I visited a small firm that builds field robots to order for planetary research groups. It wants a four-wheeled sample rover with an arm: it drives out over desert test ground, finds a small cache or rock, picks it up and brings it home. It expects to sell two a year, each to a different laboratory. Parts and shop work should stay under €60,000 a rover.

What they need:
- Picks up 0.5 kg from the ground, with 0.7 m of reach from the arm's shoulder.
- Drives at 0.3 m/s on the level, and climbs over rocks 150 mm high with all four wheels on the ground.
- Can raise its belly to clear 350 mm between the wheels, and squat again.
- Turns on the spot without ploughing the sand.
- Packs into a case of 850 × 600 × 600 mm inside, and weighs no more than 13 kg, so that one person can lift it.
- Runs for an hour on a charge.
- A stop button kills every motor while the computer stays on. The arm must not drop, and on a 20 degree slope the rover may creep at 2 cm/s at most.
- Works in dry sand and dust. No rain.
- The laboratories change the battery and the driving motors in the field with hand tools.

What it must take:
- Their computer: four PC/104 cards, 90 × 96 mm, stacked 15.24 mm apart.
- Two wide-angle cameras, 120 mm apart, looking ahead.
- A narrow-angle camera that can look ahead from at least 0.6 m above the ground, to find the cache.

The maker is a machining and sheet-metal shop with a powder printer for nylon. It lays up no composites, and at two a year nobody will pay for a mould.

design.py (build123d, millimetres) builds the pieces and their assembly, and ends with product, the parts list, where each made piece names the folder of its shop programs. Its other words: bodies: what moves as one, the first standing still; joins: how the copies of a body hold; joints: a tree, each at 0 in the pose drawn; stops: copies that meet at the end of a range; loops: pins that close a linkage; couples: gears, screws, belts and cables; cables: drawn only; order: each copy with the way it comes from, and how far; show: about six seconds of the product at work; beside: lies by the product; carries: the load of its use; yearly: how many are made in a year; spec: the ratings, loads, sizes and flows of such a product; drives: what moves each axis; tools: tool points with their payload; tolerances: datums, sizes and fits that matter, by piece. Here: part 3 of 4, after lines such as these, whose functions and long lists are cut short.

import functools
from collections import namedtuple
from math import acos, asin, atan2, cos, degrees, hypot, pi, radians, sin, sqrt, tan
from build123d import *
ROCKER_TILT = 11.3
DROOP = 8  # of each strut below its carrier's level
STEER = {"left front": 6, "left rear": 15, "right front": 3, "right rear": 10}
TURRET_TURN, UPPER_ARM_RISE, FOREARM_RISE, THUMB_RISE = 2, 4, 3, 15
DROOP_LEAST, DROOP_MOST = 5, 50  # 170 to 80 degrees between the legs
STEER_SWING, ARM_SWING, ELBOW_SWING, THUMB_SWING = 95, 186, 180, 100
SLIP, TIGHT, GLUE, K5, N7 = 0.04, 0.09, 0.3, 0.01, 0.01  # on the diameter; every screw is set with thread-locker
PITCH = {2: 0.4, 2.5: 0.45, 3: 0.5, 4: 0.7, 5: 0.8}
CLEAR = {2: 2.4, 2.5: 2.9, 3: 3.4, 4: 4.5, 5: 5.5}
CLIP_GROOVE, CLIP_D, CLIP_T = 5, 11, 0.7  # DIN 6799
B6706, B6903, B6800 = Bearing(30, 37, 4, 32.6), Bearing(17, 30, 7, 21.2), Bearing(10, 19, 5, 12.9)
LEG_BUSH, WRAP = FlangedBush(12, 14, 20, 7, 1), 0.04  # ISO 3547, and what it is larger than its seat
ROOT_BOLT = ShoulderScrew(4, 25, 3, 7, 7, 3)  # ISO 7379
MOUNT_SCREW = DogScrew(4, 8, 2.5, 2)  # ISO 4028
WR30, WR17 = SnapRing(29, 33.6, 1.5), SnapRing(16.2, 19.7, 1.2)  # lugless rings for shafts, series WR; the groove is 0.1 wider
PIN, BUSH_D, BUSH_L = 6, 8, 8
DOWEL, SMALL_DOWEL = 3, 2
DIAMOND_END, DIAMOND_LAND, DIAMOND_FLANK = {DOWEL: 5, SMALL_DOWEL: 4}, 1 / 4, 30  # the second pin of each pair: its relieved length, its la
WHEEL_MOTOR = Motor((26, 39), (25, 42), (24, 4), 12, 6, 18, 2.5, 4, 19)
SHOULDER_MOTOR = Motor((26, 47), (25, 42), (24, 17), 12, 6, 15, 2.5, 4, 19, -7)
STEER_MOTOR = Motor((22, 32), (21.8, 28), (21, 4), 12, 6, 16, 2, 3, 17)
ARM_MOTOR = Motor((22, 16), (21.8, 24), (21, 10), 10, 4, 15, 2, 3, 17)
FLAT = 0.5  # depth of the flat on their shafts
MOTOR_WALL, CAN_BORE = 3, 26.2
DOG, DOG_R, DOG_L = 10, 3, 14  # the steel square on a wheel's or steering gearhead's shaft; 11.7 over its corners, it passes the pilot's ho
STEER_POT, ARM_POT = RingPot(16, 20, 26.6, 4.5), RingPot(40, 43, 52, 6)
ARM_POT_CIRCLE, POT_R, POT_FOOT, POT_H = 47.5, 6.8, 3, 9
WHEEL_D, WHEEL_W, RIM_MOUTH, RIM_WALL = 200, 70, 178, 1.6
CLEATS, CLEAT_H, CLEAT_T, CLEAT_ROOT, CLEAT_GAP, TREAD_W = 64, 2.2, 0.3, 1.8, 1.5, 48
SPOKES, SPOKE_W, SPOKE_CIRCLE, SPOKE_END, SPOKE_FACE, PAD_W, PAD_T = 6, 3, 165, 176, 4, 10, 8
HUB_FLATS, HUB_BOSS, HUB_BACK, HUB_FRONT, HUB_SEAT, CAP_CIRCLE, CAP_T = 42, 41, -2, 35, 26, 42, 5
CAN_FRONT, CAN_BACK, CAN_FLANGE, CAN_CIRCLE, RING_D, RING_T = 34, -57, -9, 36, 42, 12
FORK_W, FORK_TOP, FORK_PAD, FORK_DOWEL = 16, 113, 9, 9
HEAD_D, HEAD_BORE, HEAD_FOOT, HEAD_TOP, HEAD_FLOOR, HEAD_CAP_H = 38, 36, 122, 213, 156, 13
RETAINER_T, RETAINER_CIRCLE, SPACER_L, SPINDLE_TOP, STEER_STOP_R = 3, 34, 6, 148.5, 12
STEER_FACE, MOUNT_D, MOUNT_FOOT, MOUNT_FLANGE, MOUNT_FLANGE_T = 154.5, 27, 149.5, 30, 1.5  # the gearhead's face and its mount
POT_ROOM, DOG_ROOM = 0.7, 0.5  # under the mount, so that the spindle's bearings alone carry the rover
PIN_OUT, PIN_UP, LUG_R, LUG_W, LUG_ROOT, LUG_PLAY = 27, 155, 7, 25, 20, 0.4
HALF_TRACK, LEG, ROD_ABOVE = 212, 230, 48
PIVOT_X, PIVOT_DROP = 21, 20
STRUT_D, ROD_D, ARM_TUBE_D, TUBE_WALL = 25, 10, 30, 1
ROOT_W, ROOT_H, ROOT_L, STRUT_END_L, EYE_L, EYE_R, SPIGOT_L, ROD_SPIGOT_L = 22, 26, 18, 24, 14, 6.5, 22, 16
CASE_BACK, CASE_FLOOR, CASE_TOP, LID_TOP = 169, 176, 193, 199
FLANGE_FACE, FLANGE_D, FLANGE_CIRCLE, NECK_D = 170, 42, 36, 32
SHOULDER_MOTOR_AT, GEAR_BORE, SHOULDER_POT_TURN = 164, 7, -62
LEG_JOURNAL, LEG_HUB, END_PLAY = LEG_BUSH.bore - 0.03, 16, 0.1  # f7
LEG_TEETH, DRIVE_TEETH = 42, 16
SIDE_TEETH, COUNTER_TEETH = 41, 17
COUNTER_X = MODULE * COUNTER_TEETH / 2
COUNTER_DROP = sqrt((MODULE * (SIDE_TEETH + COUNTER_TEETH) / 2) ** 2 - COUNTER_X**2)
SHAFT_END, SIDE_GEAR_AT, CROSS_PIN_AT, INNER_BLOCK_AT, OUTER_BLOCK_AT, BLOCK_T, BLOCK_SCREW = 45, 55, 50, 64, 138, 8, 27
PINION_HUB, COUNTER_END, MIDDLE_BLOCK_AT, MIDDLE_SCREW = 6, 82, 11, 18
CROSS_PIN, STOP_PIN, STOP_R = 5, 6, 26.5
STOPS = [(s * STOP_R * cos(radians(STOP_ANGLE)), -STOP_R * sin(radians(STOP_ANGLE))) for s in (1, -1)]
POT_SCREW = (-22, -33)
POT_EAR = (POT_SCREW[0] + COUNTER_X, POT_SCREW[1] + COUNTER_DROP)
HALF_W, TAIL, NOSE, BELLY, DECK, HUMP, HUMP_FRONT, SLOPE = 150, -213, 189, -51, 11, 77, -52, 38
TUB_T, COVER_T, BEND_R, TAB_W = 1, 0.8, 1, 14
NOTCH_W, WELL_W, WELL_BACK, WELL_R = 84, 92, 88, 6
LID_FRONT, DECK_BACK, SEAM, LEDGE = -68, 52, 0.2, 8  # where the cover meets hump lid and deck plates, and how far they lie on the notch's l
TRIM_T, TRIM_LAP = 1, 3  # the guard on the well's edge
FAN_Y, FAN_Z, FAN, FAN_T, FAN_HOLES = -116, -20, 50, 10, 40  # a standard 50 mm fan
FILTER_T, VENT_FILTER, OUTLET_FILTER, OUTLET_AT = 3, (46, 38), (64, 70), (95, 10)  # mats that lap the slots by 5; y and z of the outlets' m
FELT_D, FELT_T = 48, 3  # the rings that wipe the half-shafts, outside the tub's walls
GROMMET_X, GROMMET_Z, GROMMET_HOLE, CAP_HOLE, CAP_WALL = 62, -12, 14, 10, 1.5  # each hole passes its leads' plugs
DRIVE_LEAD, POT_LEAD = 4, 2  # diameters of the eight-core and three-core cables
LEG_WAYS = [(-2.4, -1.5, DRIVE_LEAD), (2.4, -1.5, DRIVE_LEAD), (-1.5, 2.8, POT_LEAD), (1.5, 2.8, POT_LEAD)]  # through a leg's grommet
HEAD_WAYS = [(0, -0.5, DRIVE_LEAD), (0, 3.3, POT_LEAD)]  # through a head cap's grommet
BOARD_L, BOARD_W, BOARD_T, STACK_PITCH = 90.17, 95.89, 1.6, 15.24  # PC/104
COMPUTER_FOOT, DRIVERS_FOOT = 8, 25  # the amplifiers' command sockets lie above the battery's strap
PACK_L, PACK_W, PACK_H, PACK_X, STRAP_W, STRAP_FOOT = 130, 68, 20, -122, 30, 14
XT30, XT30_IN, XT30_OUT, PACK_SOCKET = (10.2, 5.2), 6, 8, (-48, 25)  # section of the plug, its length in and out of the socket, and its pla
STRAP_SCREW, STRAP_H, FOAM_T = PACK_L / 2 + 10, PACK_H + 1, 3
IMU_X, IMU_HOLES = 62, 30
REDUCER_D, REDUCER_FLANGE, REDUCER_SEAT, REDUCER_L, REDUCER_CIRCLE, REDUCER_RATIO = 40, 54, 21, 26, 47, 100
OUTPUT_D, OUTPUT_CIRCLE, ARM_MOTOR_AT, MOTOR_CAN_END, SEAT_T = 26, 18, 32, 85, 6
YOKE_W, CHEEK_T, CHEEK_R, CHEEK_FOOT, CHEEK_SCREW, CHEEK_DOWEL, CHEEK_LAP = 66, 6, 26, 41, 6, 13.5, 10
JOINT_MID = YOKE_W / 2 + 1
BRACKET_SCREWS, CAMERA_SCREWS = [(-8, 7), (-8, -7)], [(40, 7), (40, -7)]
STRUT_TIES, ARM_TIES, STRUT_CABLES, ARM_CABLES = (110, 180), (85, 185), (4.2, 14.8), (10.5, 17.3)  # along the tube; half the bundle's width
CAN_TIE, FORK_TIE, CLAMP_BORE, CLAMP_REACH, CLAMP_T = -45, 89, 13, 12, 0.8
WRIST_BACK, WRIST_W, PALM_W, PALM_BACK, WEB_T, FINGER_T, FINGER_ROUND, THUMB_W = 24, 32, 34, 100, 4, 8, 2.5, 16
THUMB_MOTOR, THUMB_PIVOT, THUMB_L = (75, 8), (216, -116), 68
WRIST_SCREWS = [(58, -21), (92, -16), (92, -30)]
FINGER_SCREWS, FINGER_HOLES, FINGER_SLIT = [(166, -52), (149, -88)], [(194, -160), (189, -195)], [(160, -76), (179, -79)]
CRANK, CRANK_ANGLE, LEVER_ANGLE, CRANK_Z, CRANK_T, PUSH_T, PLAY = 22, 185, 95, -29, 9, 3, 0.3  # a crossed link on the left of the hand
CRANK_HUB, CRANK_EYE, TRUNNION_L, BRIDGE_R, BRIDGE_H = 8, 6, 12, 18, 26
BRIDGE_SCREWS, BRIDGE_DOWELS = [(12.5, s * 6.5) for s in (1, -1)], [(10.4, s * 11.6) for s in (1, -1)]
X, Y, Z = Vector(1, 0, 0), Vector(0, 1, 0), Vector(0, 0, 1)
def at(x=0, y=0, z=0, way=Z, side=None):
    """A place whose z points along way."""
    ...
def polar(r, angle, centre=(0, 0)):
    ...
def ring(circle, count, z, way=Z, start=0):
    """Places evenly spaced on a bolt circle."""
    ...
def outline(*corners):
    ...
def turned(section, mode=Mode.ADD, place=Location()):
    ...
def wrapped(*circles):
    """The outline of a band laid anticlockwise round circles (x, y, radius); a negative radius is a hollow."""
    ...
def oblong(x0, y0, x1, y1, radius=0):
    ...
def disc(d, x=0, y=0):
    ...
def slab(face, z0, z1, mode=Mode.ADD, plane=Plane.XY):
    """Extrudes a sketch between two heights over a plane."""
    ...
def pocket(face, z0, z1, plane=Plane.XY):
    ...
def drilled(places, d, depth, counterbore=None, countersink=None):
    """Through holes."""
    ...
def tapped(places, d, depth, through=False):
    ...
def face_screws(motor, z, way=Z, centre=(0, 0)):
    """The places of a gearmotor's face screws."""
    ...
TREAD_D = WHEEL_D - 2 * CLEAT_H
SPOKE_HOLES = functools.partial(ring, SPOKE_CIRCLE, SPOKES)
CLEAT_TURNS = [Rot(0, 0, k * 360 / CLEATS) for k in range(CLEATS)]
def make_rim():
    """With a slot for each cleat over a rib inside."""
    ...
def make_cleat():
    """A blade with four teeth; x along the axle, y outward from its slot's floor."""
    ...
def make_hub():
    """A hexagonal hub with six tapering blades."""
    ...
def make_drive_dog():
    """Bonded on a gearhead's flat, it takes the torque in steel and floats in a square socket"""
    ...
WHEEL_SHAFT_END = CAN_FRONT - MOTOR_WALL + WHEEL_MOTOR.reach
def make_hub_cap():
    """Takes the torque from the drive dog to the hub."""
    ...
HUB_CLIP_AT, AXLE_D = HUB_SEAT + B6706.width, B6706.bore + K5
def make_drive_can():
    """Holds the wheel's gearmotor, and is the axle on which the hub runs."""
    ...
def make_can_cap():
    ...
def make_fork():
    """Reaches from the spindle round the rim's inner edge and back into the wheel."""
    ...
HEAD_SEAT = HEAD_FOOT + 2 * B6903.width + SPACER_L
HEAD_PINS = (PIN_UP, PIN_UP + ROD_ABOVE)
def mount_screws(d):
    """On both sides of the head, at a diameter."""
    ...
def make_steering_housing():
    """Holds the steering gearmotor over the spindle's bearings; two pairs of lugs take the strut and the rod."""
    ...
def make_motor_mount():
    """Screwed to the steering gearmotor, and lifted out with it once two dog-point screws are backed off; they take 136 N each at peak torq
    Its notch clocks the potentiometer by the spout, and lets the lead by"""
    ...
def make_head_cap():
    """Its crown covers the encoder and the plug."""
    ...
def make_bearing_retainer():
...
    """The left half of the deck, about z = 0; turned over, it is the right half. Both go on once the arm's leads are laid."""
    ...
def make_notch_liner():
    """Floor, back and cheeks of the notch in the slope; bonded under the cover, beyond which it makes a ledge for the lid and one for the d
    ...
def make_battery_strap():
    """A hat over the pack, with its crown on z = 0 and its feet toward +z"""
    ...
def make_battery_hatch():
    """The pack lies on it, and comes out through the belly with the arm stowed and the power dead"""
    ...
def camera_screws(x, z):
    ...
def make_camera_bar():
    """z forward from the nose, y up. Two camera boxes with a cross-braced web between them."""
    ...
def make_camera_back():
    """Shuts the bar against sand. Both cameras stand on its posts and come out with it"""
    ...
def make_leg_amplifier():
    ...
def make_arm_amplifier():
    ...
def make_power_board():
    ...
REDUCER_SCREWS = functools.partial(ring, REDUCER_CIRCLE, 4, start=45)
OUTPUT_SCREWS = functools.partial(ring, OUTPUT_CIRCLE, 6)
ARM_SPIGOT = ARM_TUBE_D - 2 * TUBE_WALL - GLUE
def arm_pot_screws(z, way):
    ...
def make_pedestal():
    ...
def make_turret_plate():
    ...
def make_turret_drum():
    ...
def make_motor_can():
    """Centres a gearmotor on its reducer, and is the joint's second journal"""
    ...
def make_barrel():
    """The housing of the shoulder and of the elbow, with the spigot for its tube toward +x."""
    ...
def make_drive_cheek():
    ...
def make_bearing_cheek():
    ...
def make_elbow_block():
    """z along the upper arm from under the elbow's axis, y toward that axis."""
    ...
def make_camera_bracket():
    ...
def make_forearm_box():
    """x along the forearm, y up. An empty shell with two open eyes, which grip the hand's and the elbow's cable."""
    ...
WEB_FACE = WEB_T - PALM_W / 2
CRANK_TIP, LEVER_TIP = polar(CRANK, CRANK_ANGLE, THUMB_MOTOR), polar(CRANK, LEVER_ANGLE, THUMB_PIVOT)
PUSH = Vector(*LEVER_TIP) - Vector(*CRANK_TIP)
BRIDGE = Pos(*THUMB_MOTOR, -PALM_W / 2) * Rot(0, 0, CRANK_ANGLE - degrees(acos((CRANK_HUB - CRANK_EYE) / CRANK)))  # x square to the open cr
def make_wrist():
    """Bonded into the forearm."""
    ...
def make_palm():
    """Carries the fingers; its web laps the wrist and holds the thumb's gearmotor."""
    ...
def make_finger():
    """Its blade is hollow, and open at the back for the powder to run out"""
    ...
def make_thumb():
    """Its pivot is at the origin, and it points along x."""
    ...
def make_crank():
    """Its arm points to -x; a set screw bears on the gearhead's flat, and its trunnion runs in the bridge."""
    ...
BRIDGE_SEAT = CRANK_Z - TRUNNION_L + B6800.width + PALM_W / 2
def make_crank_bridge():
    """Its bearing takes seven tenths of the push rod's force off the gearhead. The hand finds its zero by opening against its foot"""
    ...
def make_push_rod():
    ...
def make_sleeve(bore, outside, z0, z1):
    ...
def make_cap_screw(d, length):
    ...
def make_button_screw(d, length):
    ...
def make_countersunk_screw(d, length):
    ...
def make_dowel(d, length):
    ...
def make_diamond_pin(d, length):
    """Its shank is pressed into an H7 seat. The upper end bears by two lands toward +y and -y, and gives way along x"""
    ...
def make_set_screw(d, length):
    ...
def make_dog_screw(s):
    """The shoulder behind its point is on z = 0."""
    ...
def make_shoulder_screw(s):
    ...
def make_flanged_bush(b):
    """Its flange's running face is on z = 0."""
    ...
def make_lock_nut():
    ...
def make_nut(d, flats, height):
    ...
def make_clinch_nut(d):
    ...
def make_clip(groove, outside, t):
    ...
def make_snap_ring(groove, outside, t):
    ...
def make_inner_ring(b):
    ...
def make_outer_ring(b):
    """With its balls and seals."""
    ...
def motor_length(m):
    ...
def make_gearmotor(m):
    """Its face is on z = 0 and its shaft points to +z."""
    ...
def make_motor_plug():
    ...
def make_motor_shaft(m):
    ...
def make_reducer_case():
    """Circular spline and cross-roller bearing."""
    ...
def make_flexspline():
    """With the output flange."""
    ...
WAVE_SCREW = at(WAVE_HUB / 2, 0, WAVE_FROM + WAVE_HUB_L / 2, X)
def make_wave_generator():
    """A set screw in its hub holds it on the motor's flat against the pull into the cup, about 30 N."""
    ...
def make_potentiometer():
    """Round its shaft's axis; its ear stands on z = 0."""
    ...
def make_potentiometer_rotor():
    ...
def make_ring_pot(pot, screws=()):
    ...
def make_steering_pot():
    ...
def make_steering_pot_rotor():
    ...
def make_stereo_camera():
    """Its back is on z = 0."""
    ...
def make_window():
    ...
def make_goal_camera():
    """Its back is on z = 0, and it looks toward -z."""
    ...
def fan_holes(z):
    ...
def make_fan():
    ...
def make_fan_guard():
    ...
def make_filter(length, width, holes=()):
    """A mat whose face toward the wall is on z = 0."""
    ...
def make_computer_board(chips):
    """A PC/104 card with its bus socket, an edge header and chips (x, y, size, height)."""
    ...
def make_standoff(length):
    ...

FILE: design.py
def make_battery():
    with BuildPart() as p:
        slab(oblong(-PACK_L / 2, 0, PACK_L / 2, PACK_H, 8), -PACK_W / 2, PACK_W / 2, plane=Plane.XZ)
        pocket(Pos(*PACK_SOCKET) * xt30_outline(-0.6), PACK_H - XT30_IN, PACK_H)
    return p.part


def xt30_outline(more=0):
    """Keyed by two cut corners."""
    x, y = XT30[0] / 2 + more, XT30[1] / 2 + more
    return outline((-x, -y), (x, -y, -1.2), (x, y, -1.2), (-x, y))


def make_pack_plug():
    with BuildPart() as p:
        slab(xt30_outline(-0.6), -XT30_IN, 0)
        slab(xt30_outline(), 0, XT30_OUT)
    return p.part


def make_edge_trim():
    """Laid along a deck plate's edge at the well."""
    well = lambda k: oblong(WELL_BACK - k, -WELL_W, NOSE + WELL_W, WELL_W / 2 + k, WELL_R + k)
    with BuildPart() as p:
        slab((well(TRIM_LAP) - well(-TRIM_T)) & oblong(0, SEAM / 2, NOSE, WELL_W), -COVER_T / 2 - TRIM_T, COVER_T / 2 + TRIM_T)
        pocket(well(2 * TRIM_LAP) - well(0), -COVER_T / 2, COVER_T / 2)
    return p.part


def make_foam_pad():
    with BuildPart() as p:
        slab(oblong(-50, -14, 50, 14), 0, FOAM_T)
    return p.part


def make_cable_tie(held, bundle):
    """Round the circles (x, y, radius) that it holds, and a row of cables toward -y."""
    row = [(s * bundle[0], -bundle[1], DRIVE_LEAD / 2 + 0.2) for s in ((-1, 1) if bundle[0] else (0,))]
    band = lambda t: wrapped(*[(x, y, r + t) for x, y, r in (*held, *row)])
    with BuildPart() as p:
        slab(band(0.9) - band(0), -1.25, 1.25)
        slab(oblong(-2, -bundle[1] - 5.8, 2, -bundle[1] - 2.6), -2.2, 2.2)
    return p.part


def make_cable_clamp():
    """Its tab lies on z = 0 round the screw; its loop lies toward +y, along x."""
    loop = (CLAMP_REACH, CLAMP_BORE / 2 + CLAMP_T)
    with BuildPart() as p:
        slab(oblong(-4.5, 0, CLAMP_REACH, 2 * CLAMP_T), -4.5, 4.5, plane=Plane.YZ)
        slab(disc(CLAMP_BORE + 2 * CLAMP_T, *loop) - oblong(0, -1, 30, 0.1), -4.5, 4.5, plane=Plane.YZ)
        pocket(disc(CLAMP_BORE, *loop), -4.5, 4.5, Plane.YZ)
        drilled([at(z=2 * CLAMP_T)], CLEAR[4], 2 * CLAMP_T)
    return p.part


def make_inertial_unit():
    with BuildPart() as p:
        slab(oblong(-16, -20, 16, 20, 2), 0, 18)
        tapped([at(0, s * IMU_HOLES / 2, 0, -Z) for s in (1, -1)], 3, 8)
    return p.part


def make_antenna():
    with BuildPart() as p:
        turned([(0, -8), (6.35, -8), (6.35, 0), (10, 0), (10, 6, -1), (4.5, 9), (3.5, 48, 1.5), (0, 48)])
    return p.part


def make_stop_button():
    with BuildPart() as p:
        turned([(0, -26), (14, -26), (14, -10), (16, -10), (16, 0), (21, 0), (21, 4), (14, 4), (14, 10), (28, 10), (28, 17, 4), (0, 18)])
    return p.part


def make_rocker_switch():
    with BuildPart() as p:
        slab(oblong(-9.5, -6.35, 9.5, 6.35), -11, 0)
        slab(oblong(-10.5, -7.5, 10.5, 7.5), 0, 2)
        slab(outline((-8, 2), (8.3, 2), (8.3, 5.1), (-8, 3)), -5, 5, plane=Plane.XZ)
        slab(outline((-10, -TUB_T), (-9.4, -7), (9.4, -7), (10, -TUB_T)), -3, 3, plane=Plane.XZ)  # its two sprung barbs
        for x in (-3.9, 3.1):
            slab(oblong(x, -2.4, x + 0.8, 2.4), -17.1, -11)
    return p.part


def make_jack():
    with BuildPart() as p:
        turned([(0, -13), (6.5, -13), (6.5, -8), (8, -8), (8, 0), (10, 0), (10, 2), (5.6, 2), (5.6, -7), (2, -7), (2, 1), (0, 1)])
    return p.part


def make_grommet(ways, hole, wall):
    """Slit, so that it is laid round its leads once their plugs have passed the hole. ways: (x, y, diameter) for each."""
    lip = hole / 7
    with BuildPart() as p:
        turned([(0, -wall - 2), (hole - 0.5, -wall - 2), (hole + 1.4, -wall), (hole, -wall), (hole, 0), (hole + 2 * lip + 1, 0), (hole + 2 * lip + 1, lip, lip / 2), (0, lip)])
        for x, y, d in ways:
            pocket(disc(d, x, y), -wall - 2, lip)
    return p.part


def make_tube_plug():
    with BuildPart() as p:
        turned([(0, 0), (24, 0), (24, -10), (ARM_SPIGOT, -10, -0.8), (ARM_SPIGOT, 0), (ARM_TUBE_D, 0), (ARM_TUBE_D, 2, 1.5), (0, 2)])
    return p.part


def make_rock(height):
    """Rows: height, centre, and radius every 36 degrees."""
    rows = [(0.0, (-40, 10), (88, 84, 80, 86, 84, 92, 86, 80, 84, 82)), (0.2, (-40, 10), (110, 102, 96, 104, 100, 112, 104, 94, 103, 100)),
            (0.42, (-26, 10), (98, 92, 84, 92, 90, 94, 94, 82, 88, 96)), (0.68, (-16, 6), (94, 84, 80, 78, 88, 90, 80, 80, 76, 88)),
            (0.88, (-18, 4), (68, 68, 58, 62, 70, 76, 66, 56, 62, 62)), (1.0, (-12, 0), (22, 24, 20, 25, 28, 30, 28, 20, 24, 21))]
    layers = [[Vector(*polar(r, 36 * k + 18 * i, centre), h * height) for k, r in enumerate(radii)] for i, (h, centre, radii) in enumerate(rows)]
    facets = [layers[0], layers[-1]]
    for low, high in zip(layers, layers[1:]):
        facets += [f for k in range(10) for f in ((low[k - 1], low[k], high[k - 1]), (low[k], high[k], high[k - 1]))]
    return Solid(Shell([Face(Wire.make_polygon(f)) for f in facets])).fix()


# ======== The list of pieces

PIECES, SHAPES = {}, {}
AL, HARD_AL, SHEET, STAINLESS, STEEL = "aluminium 6061-T6", "aluminium 7075-T6", "aluminium 5052-H32", "stainless steel 303", "alloy steel 42CrMo4"
BLACK, GREY, COPPER, BRIGHT = "#1b1b1d anodised aluminium", "#4a4b50 anodised aluminium", "#a8623a anodised aluminium", "aluminium"


def made(name, shape, material, finish):
    SHAPES[name], PIECES[name] = shape, {"folder": shape.__name__[5:], "material": material, "finish": finish}


def bought(name, sold_as, shape, *sizes, **more):
    SHAPES[name], PIECES[name] = functools.partial(shape, *sizes), {"bought": sold_as, **more}
    return name


def threads(places, d, depth, male=False):
    return [{"male": male, "d": d, "pitch": PITCH.get(d, 0.7), "from": list(p.position), "to": list((p * Pos(0, 0, -depth)).position)} for p in places]


made("Rim", make_rim, "PA12", "#a9a46c plastic")
made("Cleat", make_cleat, "stainless spring steel 301", "stainless steel")
made("Drive dog", make_drive_dog, STEEL, "blackened steel")
made("Hub", make_hub, AL, BRIGHT)
made("Hub cap", make_hub_cap, HARD_AL, BRIGHT)
made("Drive can", make_drive_can, AL, COPPER)
made("Drive can cap", make_can_cap, AL, COPPER)
made("Motor can cap", make_can_cap, AL, BRIGHT)
made("Fork", make_fork, AL, COPPER)
made("Steering housing", make_steering_housing, AL, BLACK)
made("Motor mount", make_motor_mount, AL, BRIGHT)
made("Head cap", make_head_cap, AL, BRIGHT)
made("Bearing retainer", make_bearing_retainer, AL, BLACK)
made("Bearing spacer", make_bearing_spacer, AL, BRIGHT)
made("Spindle", make_spindle, HARD_AL, BRIGHT)
made("Link pin", make_link_pin, STAINLESS, "stainless steel")
made("Strut", make_strut, AL, "#2e2f2a anodised aluminium")
made("Front strut root", make_strut_root, AL, BRIGHT)
made("Rear strut root", make_strut_root, AL, BLACK)
made("Strut end", make_strut_end, AL, BRIGHT)
made("Rod", make_rod, AL, BRIGHT)
made("Rod eye", make_rod_eye, AL, BRIGHT)
made("Rod stud", make_rod_stud, STAINLESS, "stainless steel")
made("Carrier", make_carrier, AL, BRIGHT)
made("Carrier lid", make_carrier_lid, AL, BRIGHT)
made("Wide leg gear", make_wide_leg_gear, STEEL, "blackened steel")
made("Narrow leg gear", make_narrow_leg_gear, STEEL, "blackened steel")
made("Drive pinion", make_drive_pinion, STEEL, "blackened steel")
made("Half-shaft", make_half_shaft, AL, BLACK)
made("Side gear", make_side_gear, HARD_AL, BRIGHT)
made("Counter pinion", make_counter_pinion, "case-hardening steel 16MnCr5", "blackened steel")
made("Countershaft", make_countershaft, STEEL, "steel")
made("Outer block", make_outer_block, AL, BRIGHT)
made("Inner block", make_inner_block, HARD_AL, BRIGHT)
made("Middle block", make_middle_block, HARD_AL, BRIGHT)
made("Load tee", make_load_tee, AL, BRIGHT)
made("Tub", make_tub, SHEET, BRIGHT)
made("Cover", make_cover, SHEET, BRIGHT)
made("Hump lid", make_hump_lid, SHEET, BRIGHT)
made("Deck plate", make_deck_plate, SHEET, BRIGHT)
made("Notch liner", make_notch_liner, SHEET, BRIGHT)
made("Battery strap", make_battery_strap, SHEET, BRIGHT)
made("Battery hatch", make_battery_hatch, SHEET, BRIGHT)
made("Camera bar", make_camera_bar, AL, BRIGHT)
made("Camera back", make_camera_back, "PA12", "#b8b8b8 plastic")
made("Leg amplifier board", make_leg_amplifier, "FR4", "green plastic")
made("Arm amplifier board", make_arm_amplifier, "FR4", "green plastic")
made("Power board", make_power_board, "FR4", "green plastic")
made("Pedestal", make_pedestal, AL, BLACK)
made("Turret plate", make_turret_plate, AL, BRIGHT)
made("Turret drum", make_turret_drum, AL, GREY)

made("Motor can", make_motor_can, AL, BLACK)
made("Shoulder barrel", make_barrel, AL, BLACK)
made("Elbow barrel", make_barrel, AL, BRIGHT)
made("Drive cheek", make_drive_cheek, AL, BLACK)
made("Bearing cheek", make_bearing_cheek, AL, BLACK)
made("Upper arm tube", make_upper_arm_tube, AL, BLACK)
made("Forearm tube", make_forearm_tube, AL, BLACK)
made("Elbow block", make_elbow_block, AL, BLACK)
made("Camera bracket", make_camera_bracket, SHEET, BRIGHT)
made("Forearm box", make_forearm_box, "PA12", "#d8d8d0 plastic")
made("Wrist", make_wrist, AL, BLACK)
made("Palm", make_palm, AL, BRIGHT)
made("Finger", make_finger, "PA12", "#f3e98a plastic")
made("Thumb", make_thumb, "PA12", "#f3e98a plastic")
made("Crank", make_crank, HARD_AL, BRIGHT)
made("Crank bridge", make_crank_bridge, AL, BRIGHT)
made("Push rod", make_push_rod, SHEET, BRIGHT)
made("Thumb pin", make_thumb_pin, STAINLESS, "stainless steel")
made("Crank pin", make_crank_pin, STAINLESS, "stainless steel")
made("Lever pin", make_lever_pin, STAINLESS, "stainless steel")

for name, m, sold_as, grams in (
        ("Wheel", WHEEL_MOTOR, "DC gear motor 26 mm 24 V 20 W, 300:1, with encoder", 215),
        ("Shoulder", SHOULDER_MOTOR, "DC gear motor 26 mm 24 V 20 W, 1140:1, with encoder and power-off brake", 260),
        ("Small", STEER_MOTOR, "DC gear motor 22 mm 24 V 6 W, high-torque gearhead 850:1, with encoder", 115),  # steers, and closes the hand
        ("Arm", ARM_MOTOR, "DC gear motor 22 mm 24 V 6 W, 24:1, with encoder and power-off brake", 85)):
    bought(f"{name} gearmotor", sold_as, make_gearmotor, m, finish="steel", grams=grams - 5, threads=threads(face_screws(m, 0), m.screw, 5))
    bought(f"{name} gearmotor shaft", sold_as, make_motor_shaft, m, finish="steel", grams=5)
for name, b in (("6706", B6706), ("6903", B6903), ("6800", B6800)):
    sold_as, more = ("thin-section ball bearing 6706-2RS 30x37x4", {"finish": "steel", "grams": 3.6}) if b is B6706 else (f"BEARING {name}", {})
    bought(f"Bearing {name} inner", sold_as, make_inner_ring, b, **more)
    bought(f"Bearing {name} outer", sold_as, make_outer_ring, b, **more)
REDUCER = "strain wave reducer size 11, 100:1, with cross-roller output bearing"
bought("Reducer case", REDUCER, make_reducer_case, finish="steel", grams=95)
bought("Flexspline", REDUCER, make_flexspline, finish="steel", grams=38, threads=threads(OUTPUT_SCREWS(0, -Z), 3, 6))
bought("Wave generator", REDUCER, make_wave_generator, finish="steel", grams=17, threads=threads([WAVE_SCREW], 3, 4))
bought("Bush", "polymer plain bush 6x8x8", make_sleeve, PIN, BUSH_D, 0, BUSH_L, finish="dark grey plastic", material="acetal (POM)", grams=0.3)
bought("Strut bush", "steel-backed bronze and PTFE bush ISO 3547 6x8x8", make_sleeve, PIN, BUSH_D, 0, BUSH_L, finish="steel", material="phosphor bronze", grams=1.3)
bought("Leg bush", "flanged steel-backed bronze and PTFE bush ISO 3547 12x14x7, flange 20", make_flanged_bush, LEG_BUSH, finish="steel", material="phosphor bronze", grams=3.5)
bought("Shoulder screw", "shoulder screw ISO 7379 4 x 25, M3, 12.9", make_shoulder_screw, ROOT_BOLT, finish="blackened steel", material=STEEL, grams=3.6,
       threads=threads([at(z=-ROOT_BOLT.length)], ROOT_BOLT.thread, ROOT_BOLT.reach, male=True))
bought("Lock nut M3", "ISO10511 M3", make_lock_nut)
bought("Dog-point screw", "set screw with dog point ISO 4028 M4x8", make_dog_screw, MOUNT_SCREW, finish="stainless steel", material="stainless steel 304", grams=0.5,
       threads=threads([at(z=MOUNT_SCREW.length - MOUNT_SCREW.point_l)], MOUNT_SCREW.d, MOUNT_SCREW.length - MOUNT_SCREW.point_l, male=True))
bought("Hub snap ring", "lugless snap ring WR 30 for shafts", make_snap_ring, *WR30, finish="blackened steel", material="spring steel", grams=2.5, flexible=True)
bought("Spindle snap ring", "lugless snap ring WR 17 for shafts", make_snap_ring, *WR17, finish="blackened steel", material="spring steel", grams=0.9, flexible=True)
bought("Clinch nut", "CLINCH M3", make_clinch_nut, 3)
bought("Clinch nut M4", "CLINCH M4", make_clinch_nut, 4)
bought("Nut M3", "ISO4032 M3", make_nut, 3, 5.5, 2.4)
bought("Potentiometer", "hollow-shaft potentiometer 10k", make_potentiometer, finish="black plastic", grams=4)
bought("Potentiometer rotor", "hollow-shaft potentiometer 10k", make_potentiometer_rotor, finish="white plastic", grams=1)
RING_POT = "hollow-shaft ring potentiometer 10k, 340 degrees, bore "
bought("Steering potentiometer", f"{RING_POT}{STEER_POT.bore} with a flat", make_steering_pot, finish="black plastic", grams=3)
bought("Steering potentiometer rotor", f"{RING_POT}{STEER_POT.bore} with a flat", make_steering_pot_rotor, finish="white plastic", grams=1)
bought("Arm potentiometer", f"{RING_POT}{ARM_POT.bore}", make_ring_pot, ARM_POT, arm_pot_screws(0, -Z), finish="black plastic", grams=6, threads=threads(arm_pot_screws(0, -Z), 2, ARM_POT.height))
bought("Arm potentiometer rotor", f"{RING_POT}{ARM_POT.bore}", make_sleeve, ARM_POT.bore, ARM_POT.rotor, 1, ARM_POT.height, finish="white plastic", grams=1)
bought("Motor plug", "keyed eight-way crimp plug, two rows at 1.5 mm, 2 A", make_motor_plug, finish="white plastic", grams=0.3)
bought("Stereo camera", "colour camera 12 V 1 W with 120 degree M12 lens", make_stereo_camera, finish="black plastic", grams=28, threads=threads(camera_screws(0, 0), 2, 5))
bought("Window", "neutral density filter glass 36x33x2", make_window, finish="#101014 paint", material="glass", grams=6)
bought("Goal camera", "boxed colour camera 12 V 1 W with 20 degree lens", make_goal_camera, finish="#e8e8e0 paint", grams=55, threads=threads([at(*c) for c in CAMERA_SCREWS], 3, 6))
bought("Fan", "fan 50x50x10 12 V 1 W", make_fan, finish="black plastic", grams=18)
bought("Fan guard", "wire fan guard 50", make_fan_guard, finish="steel", grams=5)
bought("Fan filter", "filter mat 50 x 50 x 3, punched for a 50 mm fan", make_filter, FAN, FAN, fan_holes(FILTER_T), finish="white plastic", grams=1)
bought("Vent filter", "filter mat 46 x 38 x 3 with adhesive edge", make_filter, *VENT_FILTER, finish="white plastic", grams=0.6)
bought("Outlet filter", "filter mat 64 x 70 x 3 with adhesive edge", make_filter, *OUTLET_FILTER, finish="white plastic", grams=1.5)
bought("Shaft felt", "self-adhesive felt ring 48 x 32 x 3", make_sleeve, NECK_D + SLIP, FELT_D, 0, FELT_T, finish="grey rubber", grams=1)
COMPUTER = (("Processor card", "PC/104 processor card 300 MHz 5 V 7 W with flash disk and heat sink", [(40, 50, 34, 11), (16, 78, 12, 3), (66, 28, 12, 3)], 110),
            ("Axis card", "PC/104 card 5 V 2 W with 16 encoder counters, PWM outputs, analogue inputs and 5 V digital outputs", [(25, 35, 20, 3), (55, 35, 20, 3), (40, 68, 24, 3)], 80),
            ("Frame grabber card", "PC/104 colour frame grabber 5 V 2 W", [(35, 50, 26, 3), (64, 66, 14, 3)], 75),
            ("Radio card", "PC/104 wireless network card 5 V 2 W", [(42, 50, 52, 6)], 80))
for name, sold_as, chips, grams in COMPUTER:
    bought(name, sold_as, make_computer_board, chips, finish="green plastic", grams=grams)
for name, length in (("Foot standoff", COMPUTER_FOOT), ("Tall standoff", DRIVERS_FOOT), ("Stack standoff", STACK_PITCH)):
    bought(name, f"aluminium standoff M3 male-female x {length}", make_standoff, length, finish=BRIGHT, grams=round(0.06 * length, 1),
           threads=threads([at(way=-Z)], 3, 6) + threads([at(z=length + 6)], 3, 6, male=True))
bought("Battery", "lithium-ion pack 7S1P 25.2 V 2.9 Ah, 15 A continuous, with protection board, thermistor and one XT30 socket for load and charge", make_battery, finish="blue plastic", grams=350)
bought("Pack plug", "XT30 cable plug, 15 A", make_pack_plug, finish="#e0b020 plastic", material="PA6", grams=1)
bought("Edge trim", "self-adhesive rubber edge trim, U 4 x 2.8 for sheet of 0.8, 145 long", make_edge_trim, finish="black rubber", material="rubber", grams=1.5)
bought("Battery pad", "self-adhesive foam strip 100 x 28 x 3", make_foam_pad, finish="black rubber", material="foam", grams=1)
for name, length, held, bundle in (("Strut", 140, [(0, 0, STRUT_D / 2)], STRUT_CABLES), ("Arm", 160, [(0, 0, ARM_TUBE_D / 2)], ARM_CABLES), ("Can", 140, [(0, 0, 14.5)], (0, 16.8)),
                                   ("Fork", 100, [(a * FORK_W / 2, b * 5.5, 0.05) for a, b in ((1, -1), (1, 1), (-1, 1), (-1, -1))], (0, 7.8))):
    bought(f"{name} tie", f"cable tie {length} x 2.5", make_cable_tie, held, bundle, finish="black plastic", material="PA6", grams=0.3)
bought("Cable clamp", f"nylon P-clip {CLAMP_BORE} for M4", make_cable_clamp, finish="black plastic", material="PA6", grams=0.6)
bought("Clip", f"DIN6799 {CLIP_GROOVE}", make_clip, CLIP_GROOVE, CLIP_D, CLIP_T)
bought("Set screw", "ISO4026 M3x5", make_set_screw, 3, 5)
bought("Short set screw", "ISO4026 M3x4", make_set_screw, 3, 4)
bought("Inertial unit", "three-axis accelerometer and rate gyro 5 V", make_inertial_unit, finish="black plastic", grams=35, threads=threads([at(0, s * IMU_HOLES / 2, 0, -Z) for s in (1, -1)], 3, 8))
bought("Antenna", "whip antenna 2.4 GHz with SMA bulkhead", make_antenna, finish="black plastic", grams=7, threads=threads([at()], 6.35, 8, male=True))
bought("Antenna nut", "SMA bulkhead nut", make_nut, 6.35, 8, 2, finish="brass", grams=0.5, threads=threads([at(z=2)], 6.35, 2))
bought("Stop button", "emergency stop button 16 mm, normally closed, 30 V 3 A", make_stop_button, finish="red plastic", grams=16, threads=threads([at()], 16, 10, male=True))
bought("Stop button nut", "panel nut M16 fine", make_nut, 16, 19, 3, finish="black plastic", grams=1, threads=threads([at(z=3)], 16, 3))
bought("Main switch", "snap-in rocker switch 19 x 13, 30 V DC 15 A", make_rocker_switch, finish="black plastic", material="PA6", grams=5)
bought("Charge jack", "JACK 5.5x2.1", make_jack)
bought("Jack nut", "ISO4035 M8x1", make_nut, 8, 13, 4)
for name, ways, hole, wall in (("Leg", LEG_WAYS, GROMMET_HOLE, TUB_T), ("Camera", [(-1.8, 0, 3), (1.8, 0, 2)], GROMMET_HOLE, TUB_T), ("Head", HEAD_WAYS, CAP_HOLE, CAP_WALL), ("Cap", [(0, 0, DRIVE_LEAD)], CAP_HOLE, CAP_WALL)):
    bought(f"{name} grommet", f"split strain-relief grommet for a hole of {hole}, {len(ways)}-way", make_grommet, ways, hole, wall, finish="black rubber", material="rubber", grams=round(hole**3 / 2500, 1))
bought("Tube plug", "plug for round tube 30 x 1", make_tube_plug, finish="black plastic", material="ABS", grams=3)


def screw(d, length):
    return bought(f"Cap screw M{d}x{length}", f"ISO4762 M{d}x{length}", make_cap_screw, d, length)


def button(d, length):
    return bought(f"Button screw M{d}x{length}", f"ISO7380 M{d}x{length}", make_button_screw, d, length)


def countersunk(d, length):
    return bought(f"Countersunk screw M{d}x{length}", f"ISO10642 M{d}x{length}", make_countersunk_screw, d, length)


def dowel(d, length):
    return bought(f"Dowel {d}x{length}", f"ISO2338 {d}x{length}", make_dowel, d, length)


def diamond_pin(d, length):
    return bought(f"Diamond pin {d}x{length}", f"diamond dowel pin, hardened and ground, {d} s6 x {length}, relieved for {DIAMOND_END[d]}", make_diamond_pin, d, length, finish="steel", material="bearing steel 100Cr6")


def hard_dowel(d, length):
    return bought(f"Hard dowel {d}x{length}", f"hardened dowel pin ISO 8734 {d} m6 x {length}", make_dowel, d + K5, length, finish="steel", material="bearing steel 100Cr6")



SIDES = {"left": Location(), "right": Rot(0, 0, 180)}  # both rockers are one assembly, turned half round
LEGS = {"left": {"left front": 1, "left rear": -1}, "right": {"right rear": 1, "right front": -1}}  # 1: the leg on the wide gear
ALL_LEGS = [leg for side in SIDES for leg in LEGS[side]]
OUTWARD = at(way=Y, side=-X)  # z outward, y up


def point(place, x=0, y=0, z=0):
    return (place * Pos(x, y, z)).position


def heading(place, way=Z):
    return point(place, *way) - place.position


def rocker_place(side):
    return SIDES[side] * Rot(0, -ROCKER_TILT, 0)


def axle_place(side, leg):
    reach = PIVOT_X + LEG * cos(radians(DROOP)) + PIN_OUT
    return rocker_place(side) * Pos(LEGS[side][leg] * reach, HALF_TRACK, -PIVOT_DROP - LEG * sin(radians(DROOP)) - PIN_UP)


def wheel_place(side, leg):
    return axle_place(side, leg) * Rot(0, 0, STEER[leg]) * OUTWARD


def stance():
    tips = [(Rot(0, 0, k * 360 / CLEATS) * Pos(WHEEL_D / 2, a * CLEAT_T / 2, b * TREAD_W / 2)).position for k in range(CLEATS) for a in (1, -1) for b in (1, -1)]
    wheels = {leg: [point(place, *t) for t in tips] for side in SIDES for leg in LEGS[side] for place in [wheel_place(side, leg)]}
    up = Z
    for _ in range(6):
        low = {leg: min(points, key=up.dot) for leg, points in wheels.items()}
        up = (low["right front"] - low["right rear"]).cross(low["left rear"] - low["right rear"]).normalized()
    place = Location(Plane(up * up.dot(low["right rear"]), x_dir=Y - up * up.Y, z_dir=up)).inverse()
    return place, point(place, *low["left front"])


ROVER, ROCK_TOP = stance()
bought("Rock", "lava rock", make_rock, ROCK_TOP.Z, finish="#9a5a2c paint", material="stone", grams=6000, prop=True)


# ======== Putting it together

PLACES, BODIES, FRAMES = {}, {"chassis": []}, {}
JOINS, JOINTS, LIMITS, COUPLES, LOOPS, DRIVES, ORDER = [], [], [], [], [], [], []


def new(piece, body, place):
    """One more copy of a piece."""
    PLACES.setdefault(piece, []).append(place)
    name = f"{piece}-{len(PLACES[piece])}"
    BODIES.setdefault(body, []).append(name)
    return name


class Bench:
    """A sub-assembly and the steps that build it. Places and ways are given in its own frame."""

    def __init__(self, name, frame, body):
        self.name, self.frame, self.body, self.steps = name, frame, body, []

    def step(self, names, way, travel, then=()):
        """then: the further moves by which it would leave, in the bench's frame."""
        moves = {"path": [list(way * travel), *(list(heading(self.frame, move)) for move in then)]} if then else {"from": list(way), "travel": travel}
        self.steps.append({"put": names, **(moves if self.steps else {})})

    def put(self, piece, place=Location(), way=Z, travel=30, body=None, then=(), **joins):
        """way is in the piece's own frame."""
        name = new(piece, body or self.body, self.frame * place)
        self.step([name], heading(self.frame * place, way), travel, then)
        JOINS.extend([name, other, kind] for kind, others in joins.items() for other in ([others] if isinstance(others, str) else others))
        return name

    def each(self, piece, places, way=Z, travel=30, body=None, **joins):
        return [self.put(piece, place, way, travel, body, **joins) for place in places]

    def unit(self, parts, way, travel):
        """The parts of one bought unit: (piece, body, place) each."""
        names = [new(piece, body, self.frame * place) for piece, body, place in parts]
        self.step(names, heading(self.frame, way), travel)
        return names

    def bearing(self, size, place, way, inner, outer, seat=None, shaft=None, travel=15):
        rings = self.unit([(f"Bearing {size} inner", inner, place), (f"Bearing {size} outer", outer, place)], way, travel)
        JOINS.extend([ring, other, "press"] for ring, other in zip(rings, (shaft, seat)) if other)
        return rings

    def gearmotor(self, kind, place, turns, shaft=None, travel=30):
        return self.unit([(f"{kind} gearmotor", self.body, place), (f"{kind} gearmotor shaft", turns, shaft or place)], heading(place, -Z), travel)

    def plug(self, motor, m, face):
        self.put("Motor plug", face * Pos(0, m.socket, -motor_length(m)), -Z, 8, press=motor[0])

    def cap(self, piece, place, height, seat, grommet="Cap grommet"):
        self.put(grommet, place * Pos(0, 0, height), travel=8, snap=self.put(piece, place, press=seat))

    def cross_pin(self, d, length, place, fitting, body=None):
        """Along the y of place, and centred on it."""
        self.put(dowel(d, length), place * at(0, -length / 2, 0, Y), travel=length + 5, body=body, press=fitting)

    def pin_pair(self, d, length, places, seat, way=Z, body=None):
        """A dowel and a diamond pin, pressed into seat. The diamond's lands stand across the line between them, so both enter though the holes' distance scatters."""
        first, second = places
        self.put(dowel(d, length), first, way, body=body, press=seat)
        self.put(diamond_pin(d, length), at(*second.position, heading(second), (first.position - second.position).normalized()), way, body=body, press=seat)

    def tie(self, piece, places, tube, body=None):
        for place in places:
            name = new(piece, body or self.body, self.frame * place)
            self.steps.append({"put": [name], "in_place": "tied"})
            JOINS.append([name, tube, "tie"])

    def mount(self, bench, way, travel, then=()):
        """way is in the frame of the bench that is brought."""
        ORDER.append({"group": bench.name, "steps": bench.steps})
        self.step(["@" + bench.name], heading(bench.frame, way), travel, then)


def hinge(name, on, moves, place, way=Z, **more):
    JOINTS.append({"name": name, "type": "hinge", "on": on, "moves": moves, "at": list(place.position), "axis": list(heading(place, way)), **more})


def drive(joint, by, rated, peak, speed, **more):
    DRIVES.append({"joint": joint, "by": by, "rated": rated, "peak": peak, "speed": speed, **more})


def stops(joint, ends, *between):
    LIMITS.extend({"joint": joint, "at": end, "between": list(between)} for end in ends)


def meshed(phase, count, direction, other):
    """Where a tooth of the other gear stands, seen from a gear with a tooth at phase."""
    return direction + 180 - (180 - (direction - phase) * count) / other


def wheel(leg, frame):
    """Can, gearmotor, hub and rim."""
    fork, turns = f"{leg} fork", f"{leg} wheel"
    b = Bench(f"{leg} wheel and drive", frame, fork)
    can = b.put("Drive can")
    m = Bench(f"{leg} wheel motor", frame, fork)
    motor = m.gearmotor("Wheel", Pos(0, 0, CAN_FRONT - MOTOR_WALL), turns)
    m.put("Drive dog", Pos(0, 0, WHEEL_SHAFT_END - DOG_L), body=turns, glue=motor[1])
    b.mount(m, -Z, 110)
    b.each(screw(2.5, 6), face_screws(WHEEL_MOTOR, CAN_FRONT))
    b.plug(motor, WHEEL_MOTOR, Pos(0, 0, CAN_FRONT - MOTOR_WALL))
    b.cap("Drive can cap", at(z=CAN_BACK, way=-Z), 5, can)
    h = Bench(f"{leg} hub", frame, turns)
    hub = h.put("Hub")
    for z, way in ((HUB_BACK, -Z), (HUB_SEAT, Z)):
        h.bearing("6706", Pos(0, 0, z), way, fork, turns, hub, can)
    b.mount(h, Z, 55)
    b.put("Hub snap ring", Pos(0, 0, HUB_CLIP_AT), snap=can)
    b.put("Hub cap", body=turns)
    b.each(screw(2.5, 10), ring(CAP_CIRCLE, SPOKES, HUB_FRONT + CAP_T), body=turns)
    r = Bench(f"{leg} rim", frame, turns)
    r.each("Cleat", [turn * at(TREAD_D / 2 - CLEAT_ROOT, -CLEAT_T / 2, 0, Y, Z) for turn in CLEAT_TURNS], Y, 5, glue=r.put("Rim"))
    b.mount(r, -Z, 110)
    b.each(screw(3, 12), SPOKE_HOLES(-1, -Z), travel=40, body=turns)
    hinge(turns, fork, turns, frame, Z if leg.startswith("left") else -Z)
    drive(turns, motor, 5, 6.2, 174)
    return b, can


def head(leg, frame, axle):
    """Steering housing, spindle and fork, with the wheel."""
    fork, steered = f"{leg} fork", Rot(0, 0, STEER[leg])
    b = Bench(f"{leg} corner", frame, f"{leg} head")
    housing = b.put("Steering housing")
    s = Bench(f"{leg} spindle", frame * steered, fork)
    spindle = s.put("Spindle")
    s.pin_pair(DOWEL, 8, [at(0, k * FORK_DOWEL, FORK_TOP + 3.3, -Z) for k in (1, -1)], spindle)
    pin = s.put(dowel(3, 8), Pos(*STEER_STOP, FORK_TOP + 0.5), -Z, press=spindle)
    retainer = s.put("Bearing retainer", steered.inverse() * at(z=HEAD_FOOT, way=-Z), -Z, 40, b.body)
    s.bearing("6903", Pos(0, 0, HEAD_FOOT), Z, fork, b.body, housing, spindle, 30)
    s.put("Bearing spacer", Pos(0, 0, HEAD_FOOT + B6903.width), body=b.body)
    s.bearing("6903", Pos(0, 0, HEAD_SEAT - B6903.width), Z, fork, b.body, housing, spindle, 20)
    s.put("Spindle snap ring", Pos(0, 0, HEAD_SEAT), snap=spindle)
    b.mount(s, -Z, 35)
    b.each(screw(2, 8), ring(RETAINER_CIRCLE, 4, HEAD_FOOT - RETAINER_T, -Z, 45))
    seat = Pos(0, 0, STEER_POT_AT)
    b.unit([("Steering potentiometer", b.body, seat), ("Steering potentiometer rotor", fork, steered * seat)], Z, 75)
    m, face = Bench(f"{leg} steering motor", frame, b.body), at(z=STEER_FACE, way=-Z)
    m.put("Motor mount")
    motor = m.gearmotor("Small", face, fork, steered * face)
    m.each(screw(2, 6), face_screws(STEER_MOTOR, STEER_FACE - MOTOR_WALL, -Z))
    m.put("Drive dog", steered * Pos(0, 0, MOUNT_FOOT - DOG_ROOM - DOG_L), -Z, body=fork, glue=motor[1])
    m.plug(motor, STEER_MOTOR, face)
    b.mount(m, Z, 85)
    b.each("Dog-point screw", mount_screws(MOUNT_D - SLIP), travel=12)
    b.cap("Head cap", Pos(0, 0, HEAD_TOP), HEAD_CAP_H, housing, "Head grommet")
    hub = frame.inverse() * axle
    arm = b.put("Fork", hub, -Y, body=fork)
    b.put(countersunk(5, 16), hub * at(0, FORK_TOP - FORK_PAD, 0, -Y), travel=20, body=fork)
    ends = [-STEER_SWING - STEER[leg], STEER_SWING - STEER[leg]]
    hinge(f"{leg} steering", b.body, fork, frame, range=ends)
    stops(f"{leg} steering", ends, pin, retainer)
    drive(f"{leg} steering", motor, 2.5, 3.4, 50)
    driven, can = wheel(leg, axle)
    b.mount(driven, Z, 110)
    b.each(screw(3, 16), [hub * p for p in ring(CAN_CIRCLE, 4, CAN_FLANGE - RING_T, -Z, 45)], travel=45, body=fork)
    b.tie("Can tie", [hub * Pos(0, 0, CAN_TIE) * Rot(0, 0, 180)], can, fork)
    b.tie("Fork tie", [hub * at(0, FORK_TIE, -44.5, -Y)], arm, fork)
    return b


def link(name, frame, first, tube, start, last, spigot, pin):
    """A strut or rod: a tube with a fitting bonded and pinned into each end. z runs from one pivot to the other."""
    b = Bench(name, frame, name)
    middle = b.put(tube, Pos(0, 0, start))
    for piece, place, shoulder in ((first, Location(), start), (last, Pos(0, 0, LEG) * Rot(0, 180, 0), STRUT_END_L if last == "Strut end" else start)):
        fitting = b.put(piece, place, -Z, spigot + 5, glue=middle)
        b.cross_pin(*pin, place * Pos(0, 0, shoulder + spigot / 2), fitting)
        bush, seats = {"Rod eye": ("Bush", [at(0, -BUSH_L / 2, 0, Y)]), "Strut end": ("Strut bush", [at(way=Y), at(way=-Y)])}.get(piece, (None, []))
        b.each(bush, [place * p for p in seats], press=fitting)
    return b


def rocker(side):
    """Carrier, shoulder drive and both legs of one side."""
    body, pinion = f"{side} rocker", f"{side} shoulder pinion"
    b = Bench(f"{side} side", ROVER * rocker_place(side) * OUTWARD, body)
    legs = [(leg, s, Pos(-s * PIVOT_X, -PIVOT_DROP) * Rot(0, 0, s * DROOP)) for leg, s in LEGS[side].items()]
    case = b.put("Carrier")
    b.each("Leg bush", [Pos(*c, CASE_FLOOR - END_PLAY / 2) for c in PIVOTS], press=case)
    turn = Rot(0, 0, meshed(DROOP, LEG_TEETH, degrees(atan2(PIVOT_DROP, PIVOT_X)), DRIVE_TEETH))
    journal = b.bearing("6800", Pos(0, 0, CASE_FLOOR - B6800.width), Z, pinion, body, case, travel=25)[0]
    driver = b.put("Drive pinion", turn, body=pinion, press=journal)
    m, face = Bench(f"{side} half-shaft", b.frame, body), Pos(0, 0, SHOULDER_MOTOR_AT)
    shaft = m.put("Half-shaft")
    motor = m.gearmotor("Shoulder", face, pinion, face * turn, 140)
    m.each(screw(2.5, 6), face_screws(SHOULDER_MOTOR, SHOULDER_MOTOR_AT + MOTOR_WALL))
    m.plug(motor, SHOULDER_MOTOR, face)
    b.mount(m, -Z, 20)
    JOINS.append([driver, motor[1], "glue"])
    b.each(screw(3, 8), ring(FLANGE_CIRCLE, 4, CASE_FLOOR - 3.2))
    gears = [b.put("Wide leg gear" if s > 0 else "Narrow leg gear", place, travel=40, body=f"{leg} strut") for leg, s, place in legs]
    b.unit([("Potentiometer", body, SHOULDER_POT), ("Potentiometer rotor", f"{legs[1][0]} strut", legs[1][2] * Pos(0, 0, CASE_BACK - POT_H))], -Z, 15)
    b.put(screw(2.5, 16), SHOULDER_POT * Pos(*POT_EAR, POT_H))
    b.pin_pair(DOWEL, 10, [Pos(*c, CASE_TOP - 4.8) for c in LID_DOWELS], case)
    lid = Bench(f"{side} lid", b.frame, body)
    plate = lid.put("Carrier lid")
    lid.each("Leg bush", [at(*c, CASE_TOP + END_PLAY / 2, -Z) for c in PIVOTS], press=plate)
    lid.bearing("6800", Pos(0, 0, CASE_TOP), -Z, pinion, body, plate)
    b.mount(lid, Z, 35)
    b.put(button(3, 12), Pos(*LID_SCREW, LID_TOP))
    struts = {}
    for leg, s, place in legs:
        struts[leg] = link(f"{leg} strut", b.frame * place * at(0, 0, HALF_TRACK, X * -s, Y), f"{leg.split()[1].title()} strut root", "Strut", ROOT_L, "Strut end", SPIGOT_L, (DOWEL, STRUT_D + 1))
        b.mount(struts[leg], Y * -s, 30)
        b.put("Shoulder screw", place * at(0, ROOT_H / 2, HALF_TRACK, Y), travel=40, body=f"{leg} strut")
        b.put("Lock nut M3", place * at(0, -ROOT_H / 2, HALF_TRACK, -Y), travel=12, body=f"{leg} strut")
    b.each("Rod stud", [Pos(*c) for c in STUDS])
    b.each(screw(4, 30), [at(*c, CASE_BACK, -Z) for c in STUDS], travel=35)
    hinge(f"{side} shoulder", body, f"{legs[0][0]} strut", b.frame * legs[0][2], range=[DROOP_LEAST - DROOP, DROOP_MOST - DROOP])
    hinge(f"{legs[1][0]} strut", body, f"{legs[1][0]} strut", b.frame * legs[1][2])
    hinge(pinion, body, pinion, b.frame)
    COUPLES.append({"follows": f"{legs[1][0]} strut", "drive": f"{side} shoulder", "ratio": -1, "between": gears[::-1]})
    COUPLES.append({"follows": pinion, "drive": f"{side} shoulder", "ratio": -LEG_TEETH / DRIVE_TEETH, "between": [driver, gears[0]]})
    drive(f"{side} shoulder", motor, 12.5, 15.5, 6, brake=True)
    for leg, s, place in legs:
        along = b.frame * place * at(0, 0, HALF_TRACK, X * -s, Y * -s)  # y outward
        above = b.frame * Pos(0, ROD_ABOVE) * b.frame.inverse() * along
        strut = struts[leg]
        b.mount(link(f"{leg} rod", above, "Rod eye", "Rod", EYE_L, "Rod eye", ROD_SPIGOT_L, (SMALL_DOWEL, ROD_D)), Y, 20)
        b.put("Clip", Pos(-s * PIVOT_X, ROD_ABOVE - PIVOT_DROP, STUD_CLIP_AT) * Rot(0, 0, -90), -X, 12)
        axle = ROVER * axle_place(side, leg)
        frame = axle * Rot(0, 0, 90 + 90 * s)
        hinge(f"{leg} rod", body, f"{leg} rod", above, Y)
        hinge(f"{leg} head", strut.body, f"{leg} head", along * Pos(0, 0, LEG), Y)
        LOOPS.append({"between": [f"{leg} rod", f"{leg} head"], "at": list(point(above, 0, 0, LEG)), "axis": list(heading(above, Y))})
        b.mount(head(leg, frame, ROVER * wheel_place(side, leg)), -X, 30)
        for z in HEAD_PINS:
            pin = b.frame.inverse() * frame * at(PIN_OUT, -s * LUG_W / 2, z, Y * -s)
            b.put("Link pin", pin, body=f"{leg} head")
            b.put("Clip", pin * Pos(0, 0, -LINK_GRIP - CLIP_T) * Rot(0, 0, 180), -X, 8, body=f"{leg} head")
        b.tie("Strut tie", [b.frame.inverse() * along * Pos(0, 0, z) for z in STRUT_TIES], strut.steps[0]["put"][0], strut.body)
        FRAMES.update({f"{leg} strut": along, f"{leg} head": frame, f"{leg} fork": ROVER * wheel_place(side, leg)})
    return b, shaft


def differential():
    """Two countershafts pass under the notch. Each meshes with one side gear, and they mesh with each other in the middle."""
    b, parts = Bench("differential", ROVER, "chassis"), {}
    for side, half in (("left", 0), ("right", 180)):
        frame, body = ROVER * SIDES[side] * OUTWARD, f"{side} countershaft"
        turn = meshed(half - ROCKER_TILT, SIDE_TEETH, degrees(atan2(-COUNTER_DROP, -COUNTER_X)), COUNTER_TEETH)
        c = Bench(body, frame * Pos(-COUNTER_X, -COUNTER_DROP) * Rot(0, 0, turn), body)
        c.put("Countershaft")
        pinions = []
        for z in PINION_PLACES[::-1]:
            if pinions:
                k = Bench(f"{side} middle block", frame, "chassis")
                k.each("Bush", [Pos(s * COUNTER_X, -COUNTER_DROP, MIDDLE_BLOCK_AT) for s in (1, -1)], press=k.put("Middle block"))
                c.mount(k, Z, COUNTER_END)
            pinions.append(c.put("Counter pinion", Pos(0, 0, z), travel=COUNTER_END - z + 10))
            c.put(hard_dowel(2, 12), at(-6, 0, z - PINION_HUB / 2, X), press=pinions[-1], glue=pinions[-1])
        b.mount(c, Z, 50)
        hinge(body, "chassis", body, c.frame)
        parts[side] = c, pinions, half
    for side in SIDES:
        k = Bench(f"{side} inner block", ROVER * SIDES[side] * OUTWARD, "chassis")
        block = k.put("Inner block")
        k.put("Bush", Pos(-COUNTER_X, -COUNTER_DROP, INNER_BLOCK_AT), press=block)
        pins = k.each(hard_dowel(STOP_PIN, 26), [Pos(*c, INNER_FACE - 26) for c in STOPS], press=block, glue=block)
        k.bearing("6706", Pos(0, 0, INNER_BLOCK_AT), -Z, f"{side} rocker", "chassis", block, travel=25)
        b.mount(k, Z, 40)
        parts[side] += (pins,)
    for side in SIDES:
        frame = SIDES[side] * OUTWARD * Pos(-COUNTER_X, -COUNTER_DROP)
        for z in (COUNTER_CLIP_AT, FAR_CLIP_AT - CLIP_T):
            b.put("Clip", frame * Pos(0, 0, z) * Rot(0, 0, 90), -X, 12, body=f"{side} countershaft")
    frame = OUTWARD * Pos(-COUNTER_X, -COUNTER_DROP, INNER_FACE)
    b.unit([("Potentiometer", "chassis", frame), ("Potentiometer rotor", "left countershaft", ROVER.inverse() * parts["left"][0].frame * Pos(0, 0, POT_AT))], Y, 15)
    b.put(screw(2.5, 16), OUTWARD * Pos(*POT_SCREW, INNER_FACE + POT_H))
    return b, parts


def arm_drive(b, joint, fixed, place, output, way):
    """Reducer, gearmotor, can and potentiometer of one arm joint. The case sits in the bench's body, the flexspline on the body fixed.
    The reducer bears 8.9 N m on average and 11 repeatedly. Its 5 N m for 7000 hours hold at 2000 rpm; at this arm's 270 rpm, 8.9 N m last 9000 hours."""
    rotor = f"{joint} rotor"
    case, flexspline = b.unit([("Reducer case", b.body, place), ("Flexspline", fixed, output)], Z, 70)
    m, face = Bench(f"{joint} motor", b.frame * place, b.body), at(z=ARM_MOTOR_AT, way=-Z)
    can = m.put("Motor can")
    motor = m.gearmotor("Arm", face, rotor, travel=75)
    m.each(screw(2, 6), face_screws(ARM_MOTOR, ARM_MOTOR_AT - MOTOR_WALL, -Z))
    wave = m.put("Wave generator", way=-Z, travel=15, body=rotor, glue=motor[1])
    m.put("Short set screw", WAVE_SCREW * Pos(0, 0, -0.01), travel=10, body=rotor)
    m.plug(motor, ARM_MOTOR, face)
    m.cap("Motor can cap", Pos(0, 0, MOTOR_CAN_END), 5, can)
    b.mount(m, Z, 55)
    b.each(screw(3, 14), [place * p for p in REDUCER_SCREWS(REDUCER_L + 3)], travel=70)
    _, wiper = b.unit([("Arm potentiometer", fixed, output * Pos(0, 0, 1)), ("Arm potentiometer rotor", b.body, place * Pos(0, 0, 1))], -Z, 20)
    JOINS.append([wiper, case, "glue"])
    hinge(rotor, b.body, rotor, b.frame * place, way)
    COUPLES.append({"follows": rotor, "drive": joint, "ratio": REDUCER_RATIO, "between": [wave, flexspline], "unit": True})
    drive(joint, motor, 8.9, 11, 16, brake=True)
    return can


def arm_joint(arm, joint, barrel, foot, fixed, moves, place, angle, clamp=False):
    """Shoulder or elbow: a barrel between two cheeks, which are screwed to the foot. A dowel and a diamond pin take the drive cheek's torque."""
    b, turn, row = Bench(joint, arm.frame * place, moves), Rot(0, 0, angle), CHEEK_LAP / 2 - CHEEK_FOOT
    housing = b.put(barrel, turn)
    can = arm_drive(b, joint, fixed, turn, Location(), -Z)
    driven = at(z=JOINT_MID - YOKE_W / 2, way=-Z, side=-X)
    b.put("Drive cheek", driven, body=fixed)
    b.each(screw(3, 8), [driven * p for p in OUTPUT_SCREWS(CHEEK_T - 2)], body=fixed)
    b.each(screw(2, 8), [driven * p for p in arm_pot_screws(CHEEK_T - 2, Z)], body=fixed)
    c = Bench(f"{joint} cheek", b.frame * Pos(0, 0, JOINT_MID + YOKE_W / 2), fixed)
    c.bearing("6706", Location(), -Z, moves, fixed, c.put("Bearing cheek"), can)
    arm.pin_pair(DOWEL, 10, [place * driven * Pos(s * CHEEK_DOWEL, row, -5) for s in (1, -1)], foot, body=fixed)
    arm.mount(b, -Z, 110)
    arm.mount(c, Z, 30)
    seats = [place * at(a * CHEEK_SCREW, row, JOINT_MID + s * (YOKE_W / 2 + CHEEK_T), Z * s) for s in (1, -1) for a in (1, -1)]
    if clamp:
        seat = seats.pop(1)
        arm.put("Cable clamp", seat, body=fixed)
        arm.put(button(4, 16), seat * Pos(0, 0, 2 * CLAMP_T), body=fixed)
    arm.each(button(4, 12), seats, body=fixed)
    return housing

def hand(frame):
    b = Bench("hand", frame, "forearm")
    b.pin_pair(SMALL_DOWEL, 8, [BRIDGE * at(*c, WEB_T, -Z) for c in BRIDGE_DOWELS], b.put("Palm"))
    crank, thumb = Pos(*THUMB_MOTOR, CRANK_Z) * Rot(0, 0, CRANK_ANGLE + 180), Pos(*THUMB_PIVOT) * Rot(0, 0, THUMB_RISE)
    wrist = b.put("Wrist", travel=45)
    b.each(screw(3, 10), [at(*c, -PALM_W / 2, -Z) for c in WRIST_SCREWS])
    face = at(*THUMB_MOTOR, WEB_FACE, -Z)
    motor = b.gearmotor("Small", face, "crank", crank * at(z=WEB_FACE - CRANK_Z, way=-Z), 45)
    b.plug(motor, STEER_MOTOR, face)
    b.each(screw(2, 8), face_screws(STEER_MOTOR, -PALM_W / 2, -Z, THUMB_MOTOR))
    for s in (1, -1):
        b.put("Finger", Pos(0, 0, s * (PALM_W + FINGER_T) / 2 - FINGER_T / 2), Z * s)
        b.each(button(3, 16), [at(*c, s * (PALM_W / 2 + FINGER_T), Z * s) for c in FINGER_SCREWS])
    b.put("Thumb", thumb, X, 40, "thumb")
    pivot = Pos(*THUMB_PIVOT, PALM_W / 2 + FINGER_T)
    b.put("Thumb pin", pivot, travel=60)
    b.put("Clip", pivot * Pos(0, 0, -THUMB_GRIP - CLIP_T) * Rot(0, 0, 180), -X, 12)
    pins = crank * Pos(-CRANK, 0, CRANK_T), Pos(*LEVER_TIP, THUMB_W / 2)
    c = Bench("crank", frame, "crank")
    lever = c.put("Crank", crank)
    c.put("Crank pin", pins[0])
    b.mount(c, -Z, 20)
    b.put("Set screw", crank * at(STEER_MOTOR.shaft / 2 - FLAT - 0.01 + 5, 0, CRANK_T / 2, X), travel=10, body="crank")
    b.put("Lever pin", pins[1], travel=50, body="thumb")
    b.put("Push rod", Pos(*CRANK_TIP, CRANK_Z - PLAY - PUSH_T) * Rot(0, 0, degrees(atan2(PUSH.Y, PUSH.X))), -Z, body="push rod")
    for pin, grip, body in zip(pins, (CRANK_GRIP, LEVER_GRIP), ("crank", "thumb")):
        b.put("Clip", pin * Pos(0, 0, -grip - CLIP_T), -X, 10, body)
    k = Bench("crank bridge", frame * BRIDGE, "forearm")
    bridge = k.put("Crank bridge")
    k.bearing("6800", Pos(0, 0, BRIDGE_SEAT - B6800.width), Z, "crank", "forearm", bridge, travel=30)
    b.mount(k, -Z, 30)
    b.each(screw(2.5, 30), [BRIDGE * at(*c, -BRIDGE_H, -Z) for c in BRIDGE_SCREWS], travel=35)
    stops("gripper", [0], lever, bridge)
    hinge("gripper", "forearm", "crank", frame * crank, range=[0, THUMB_SWING], after={"turret": 0, "arm shoulder": 0, "elbow": 0})  # with the arm stowed
    hinge("push rod", "crank", "push rod", frame * pins[0])
    hinge("thumb", "forearm", "thumb", frame * thumb, -Z)
    LOOPS.append({"between": ["push rod", "thumb"], "at": list(point(frame * pins[1])), "axis": list(heading(frame))})
    drive("gripper", motor, 2.5, 3.4, 50)
    return b, wrist
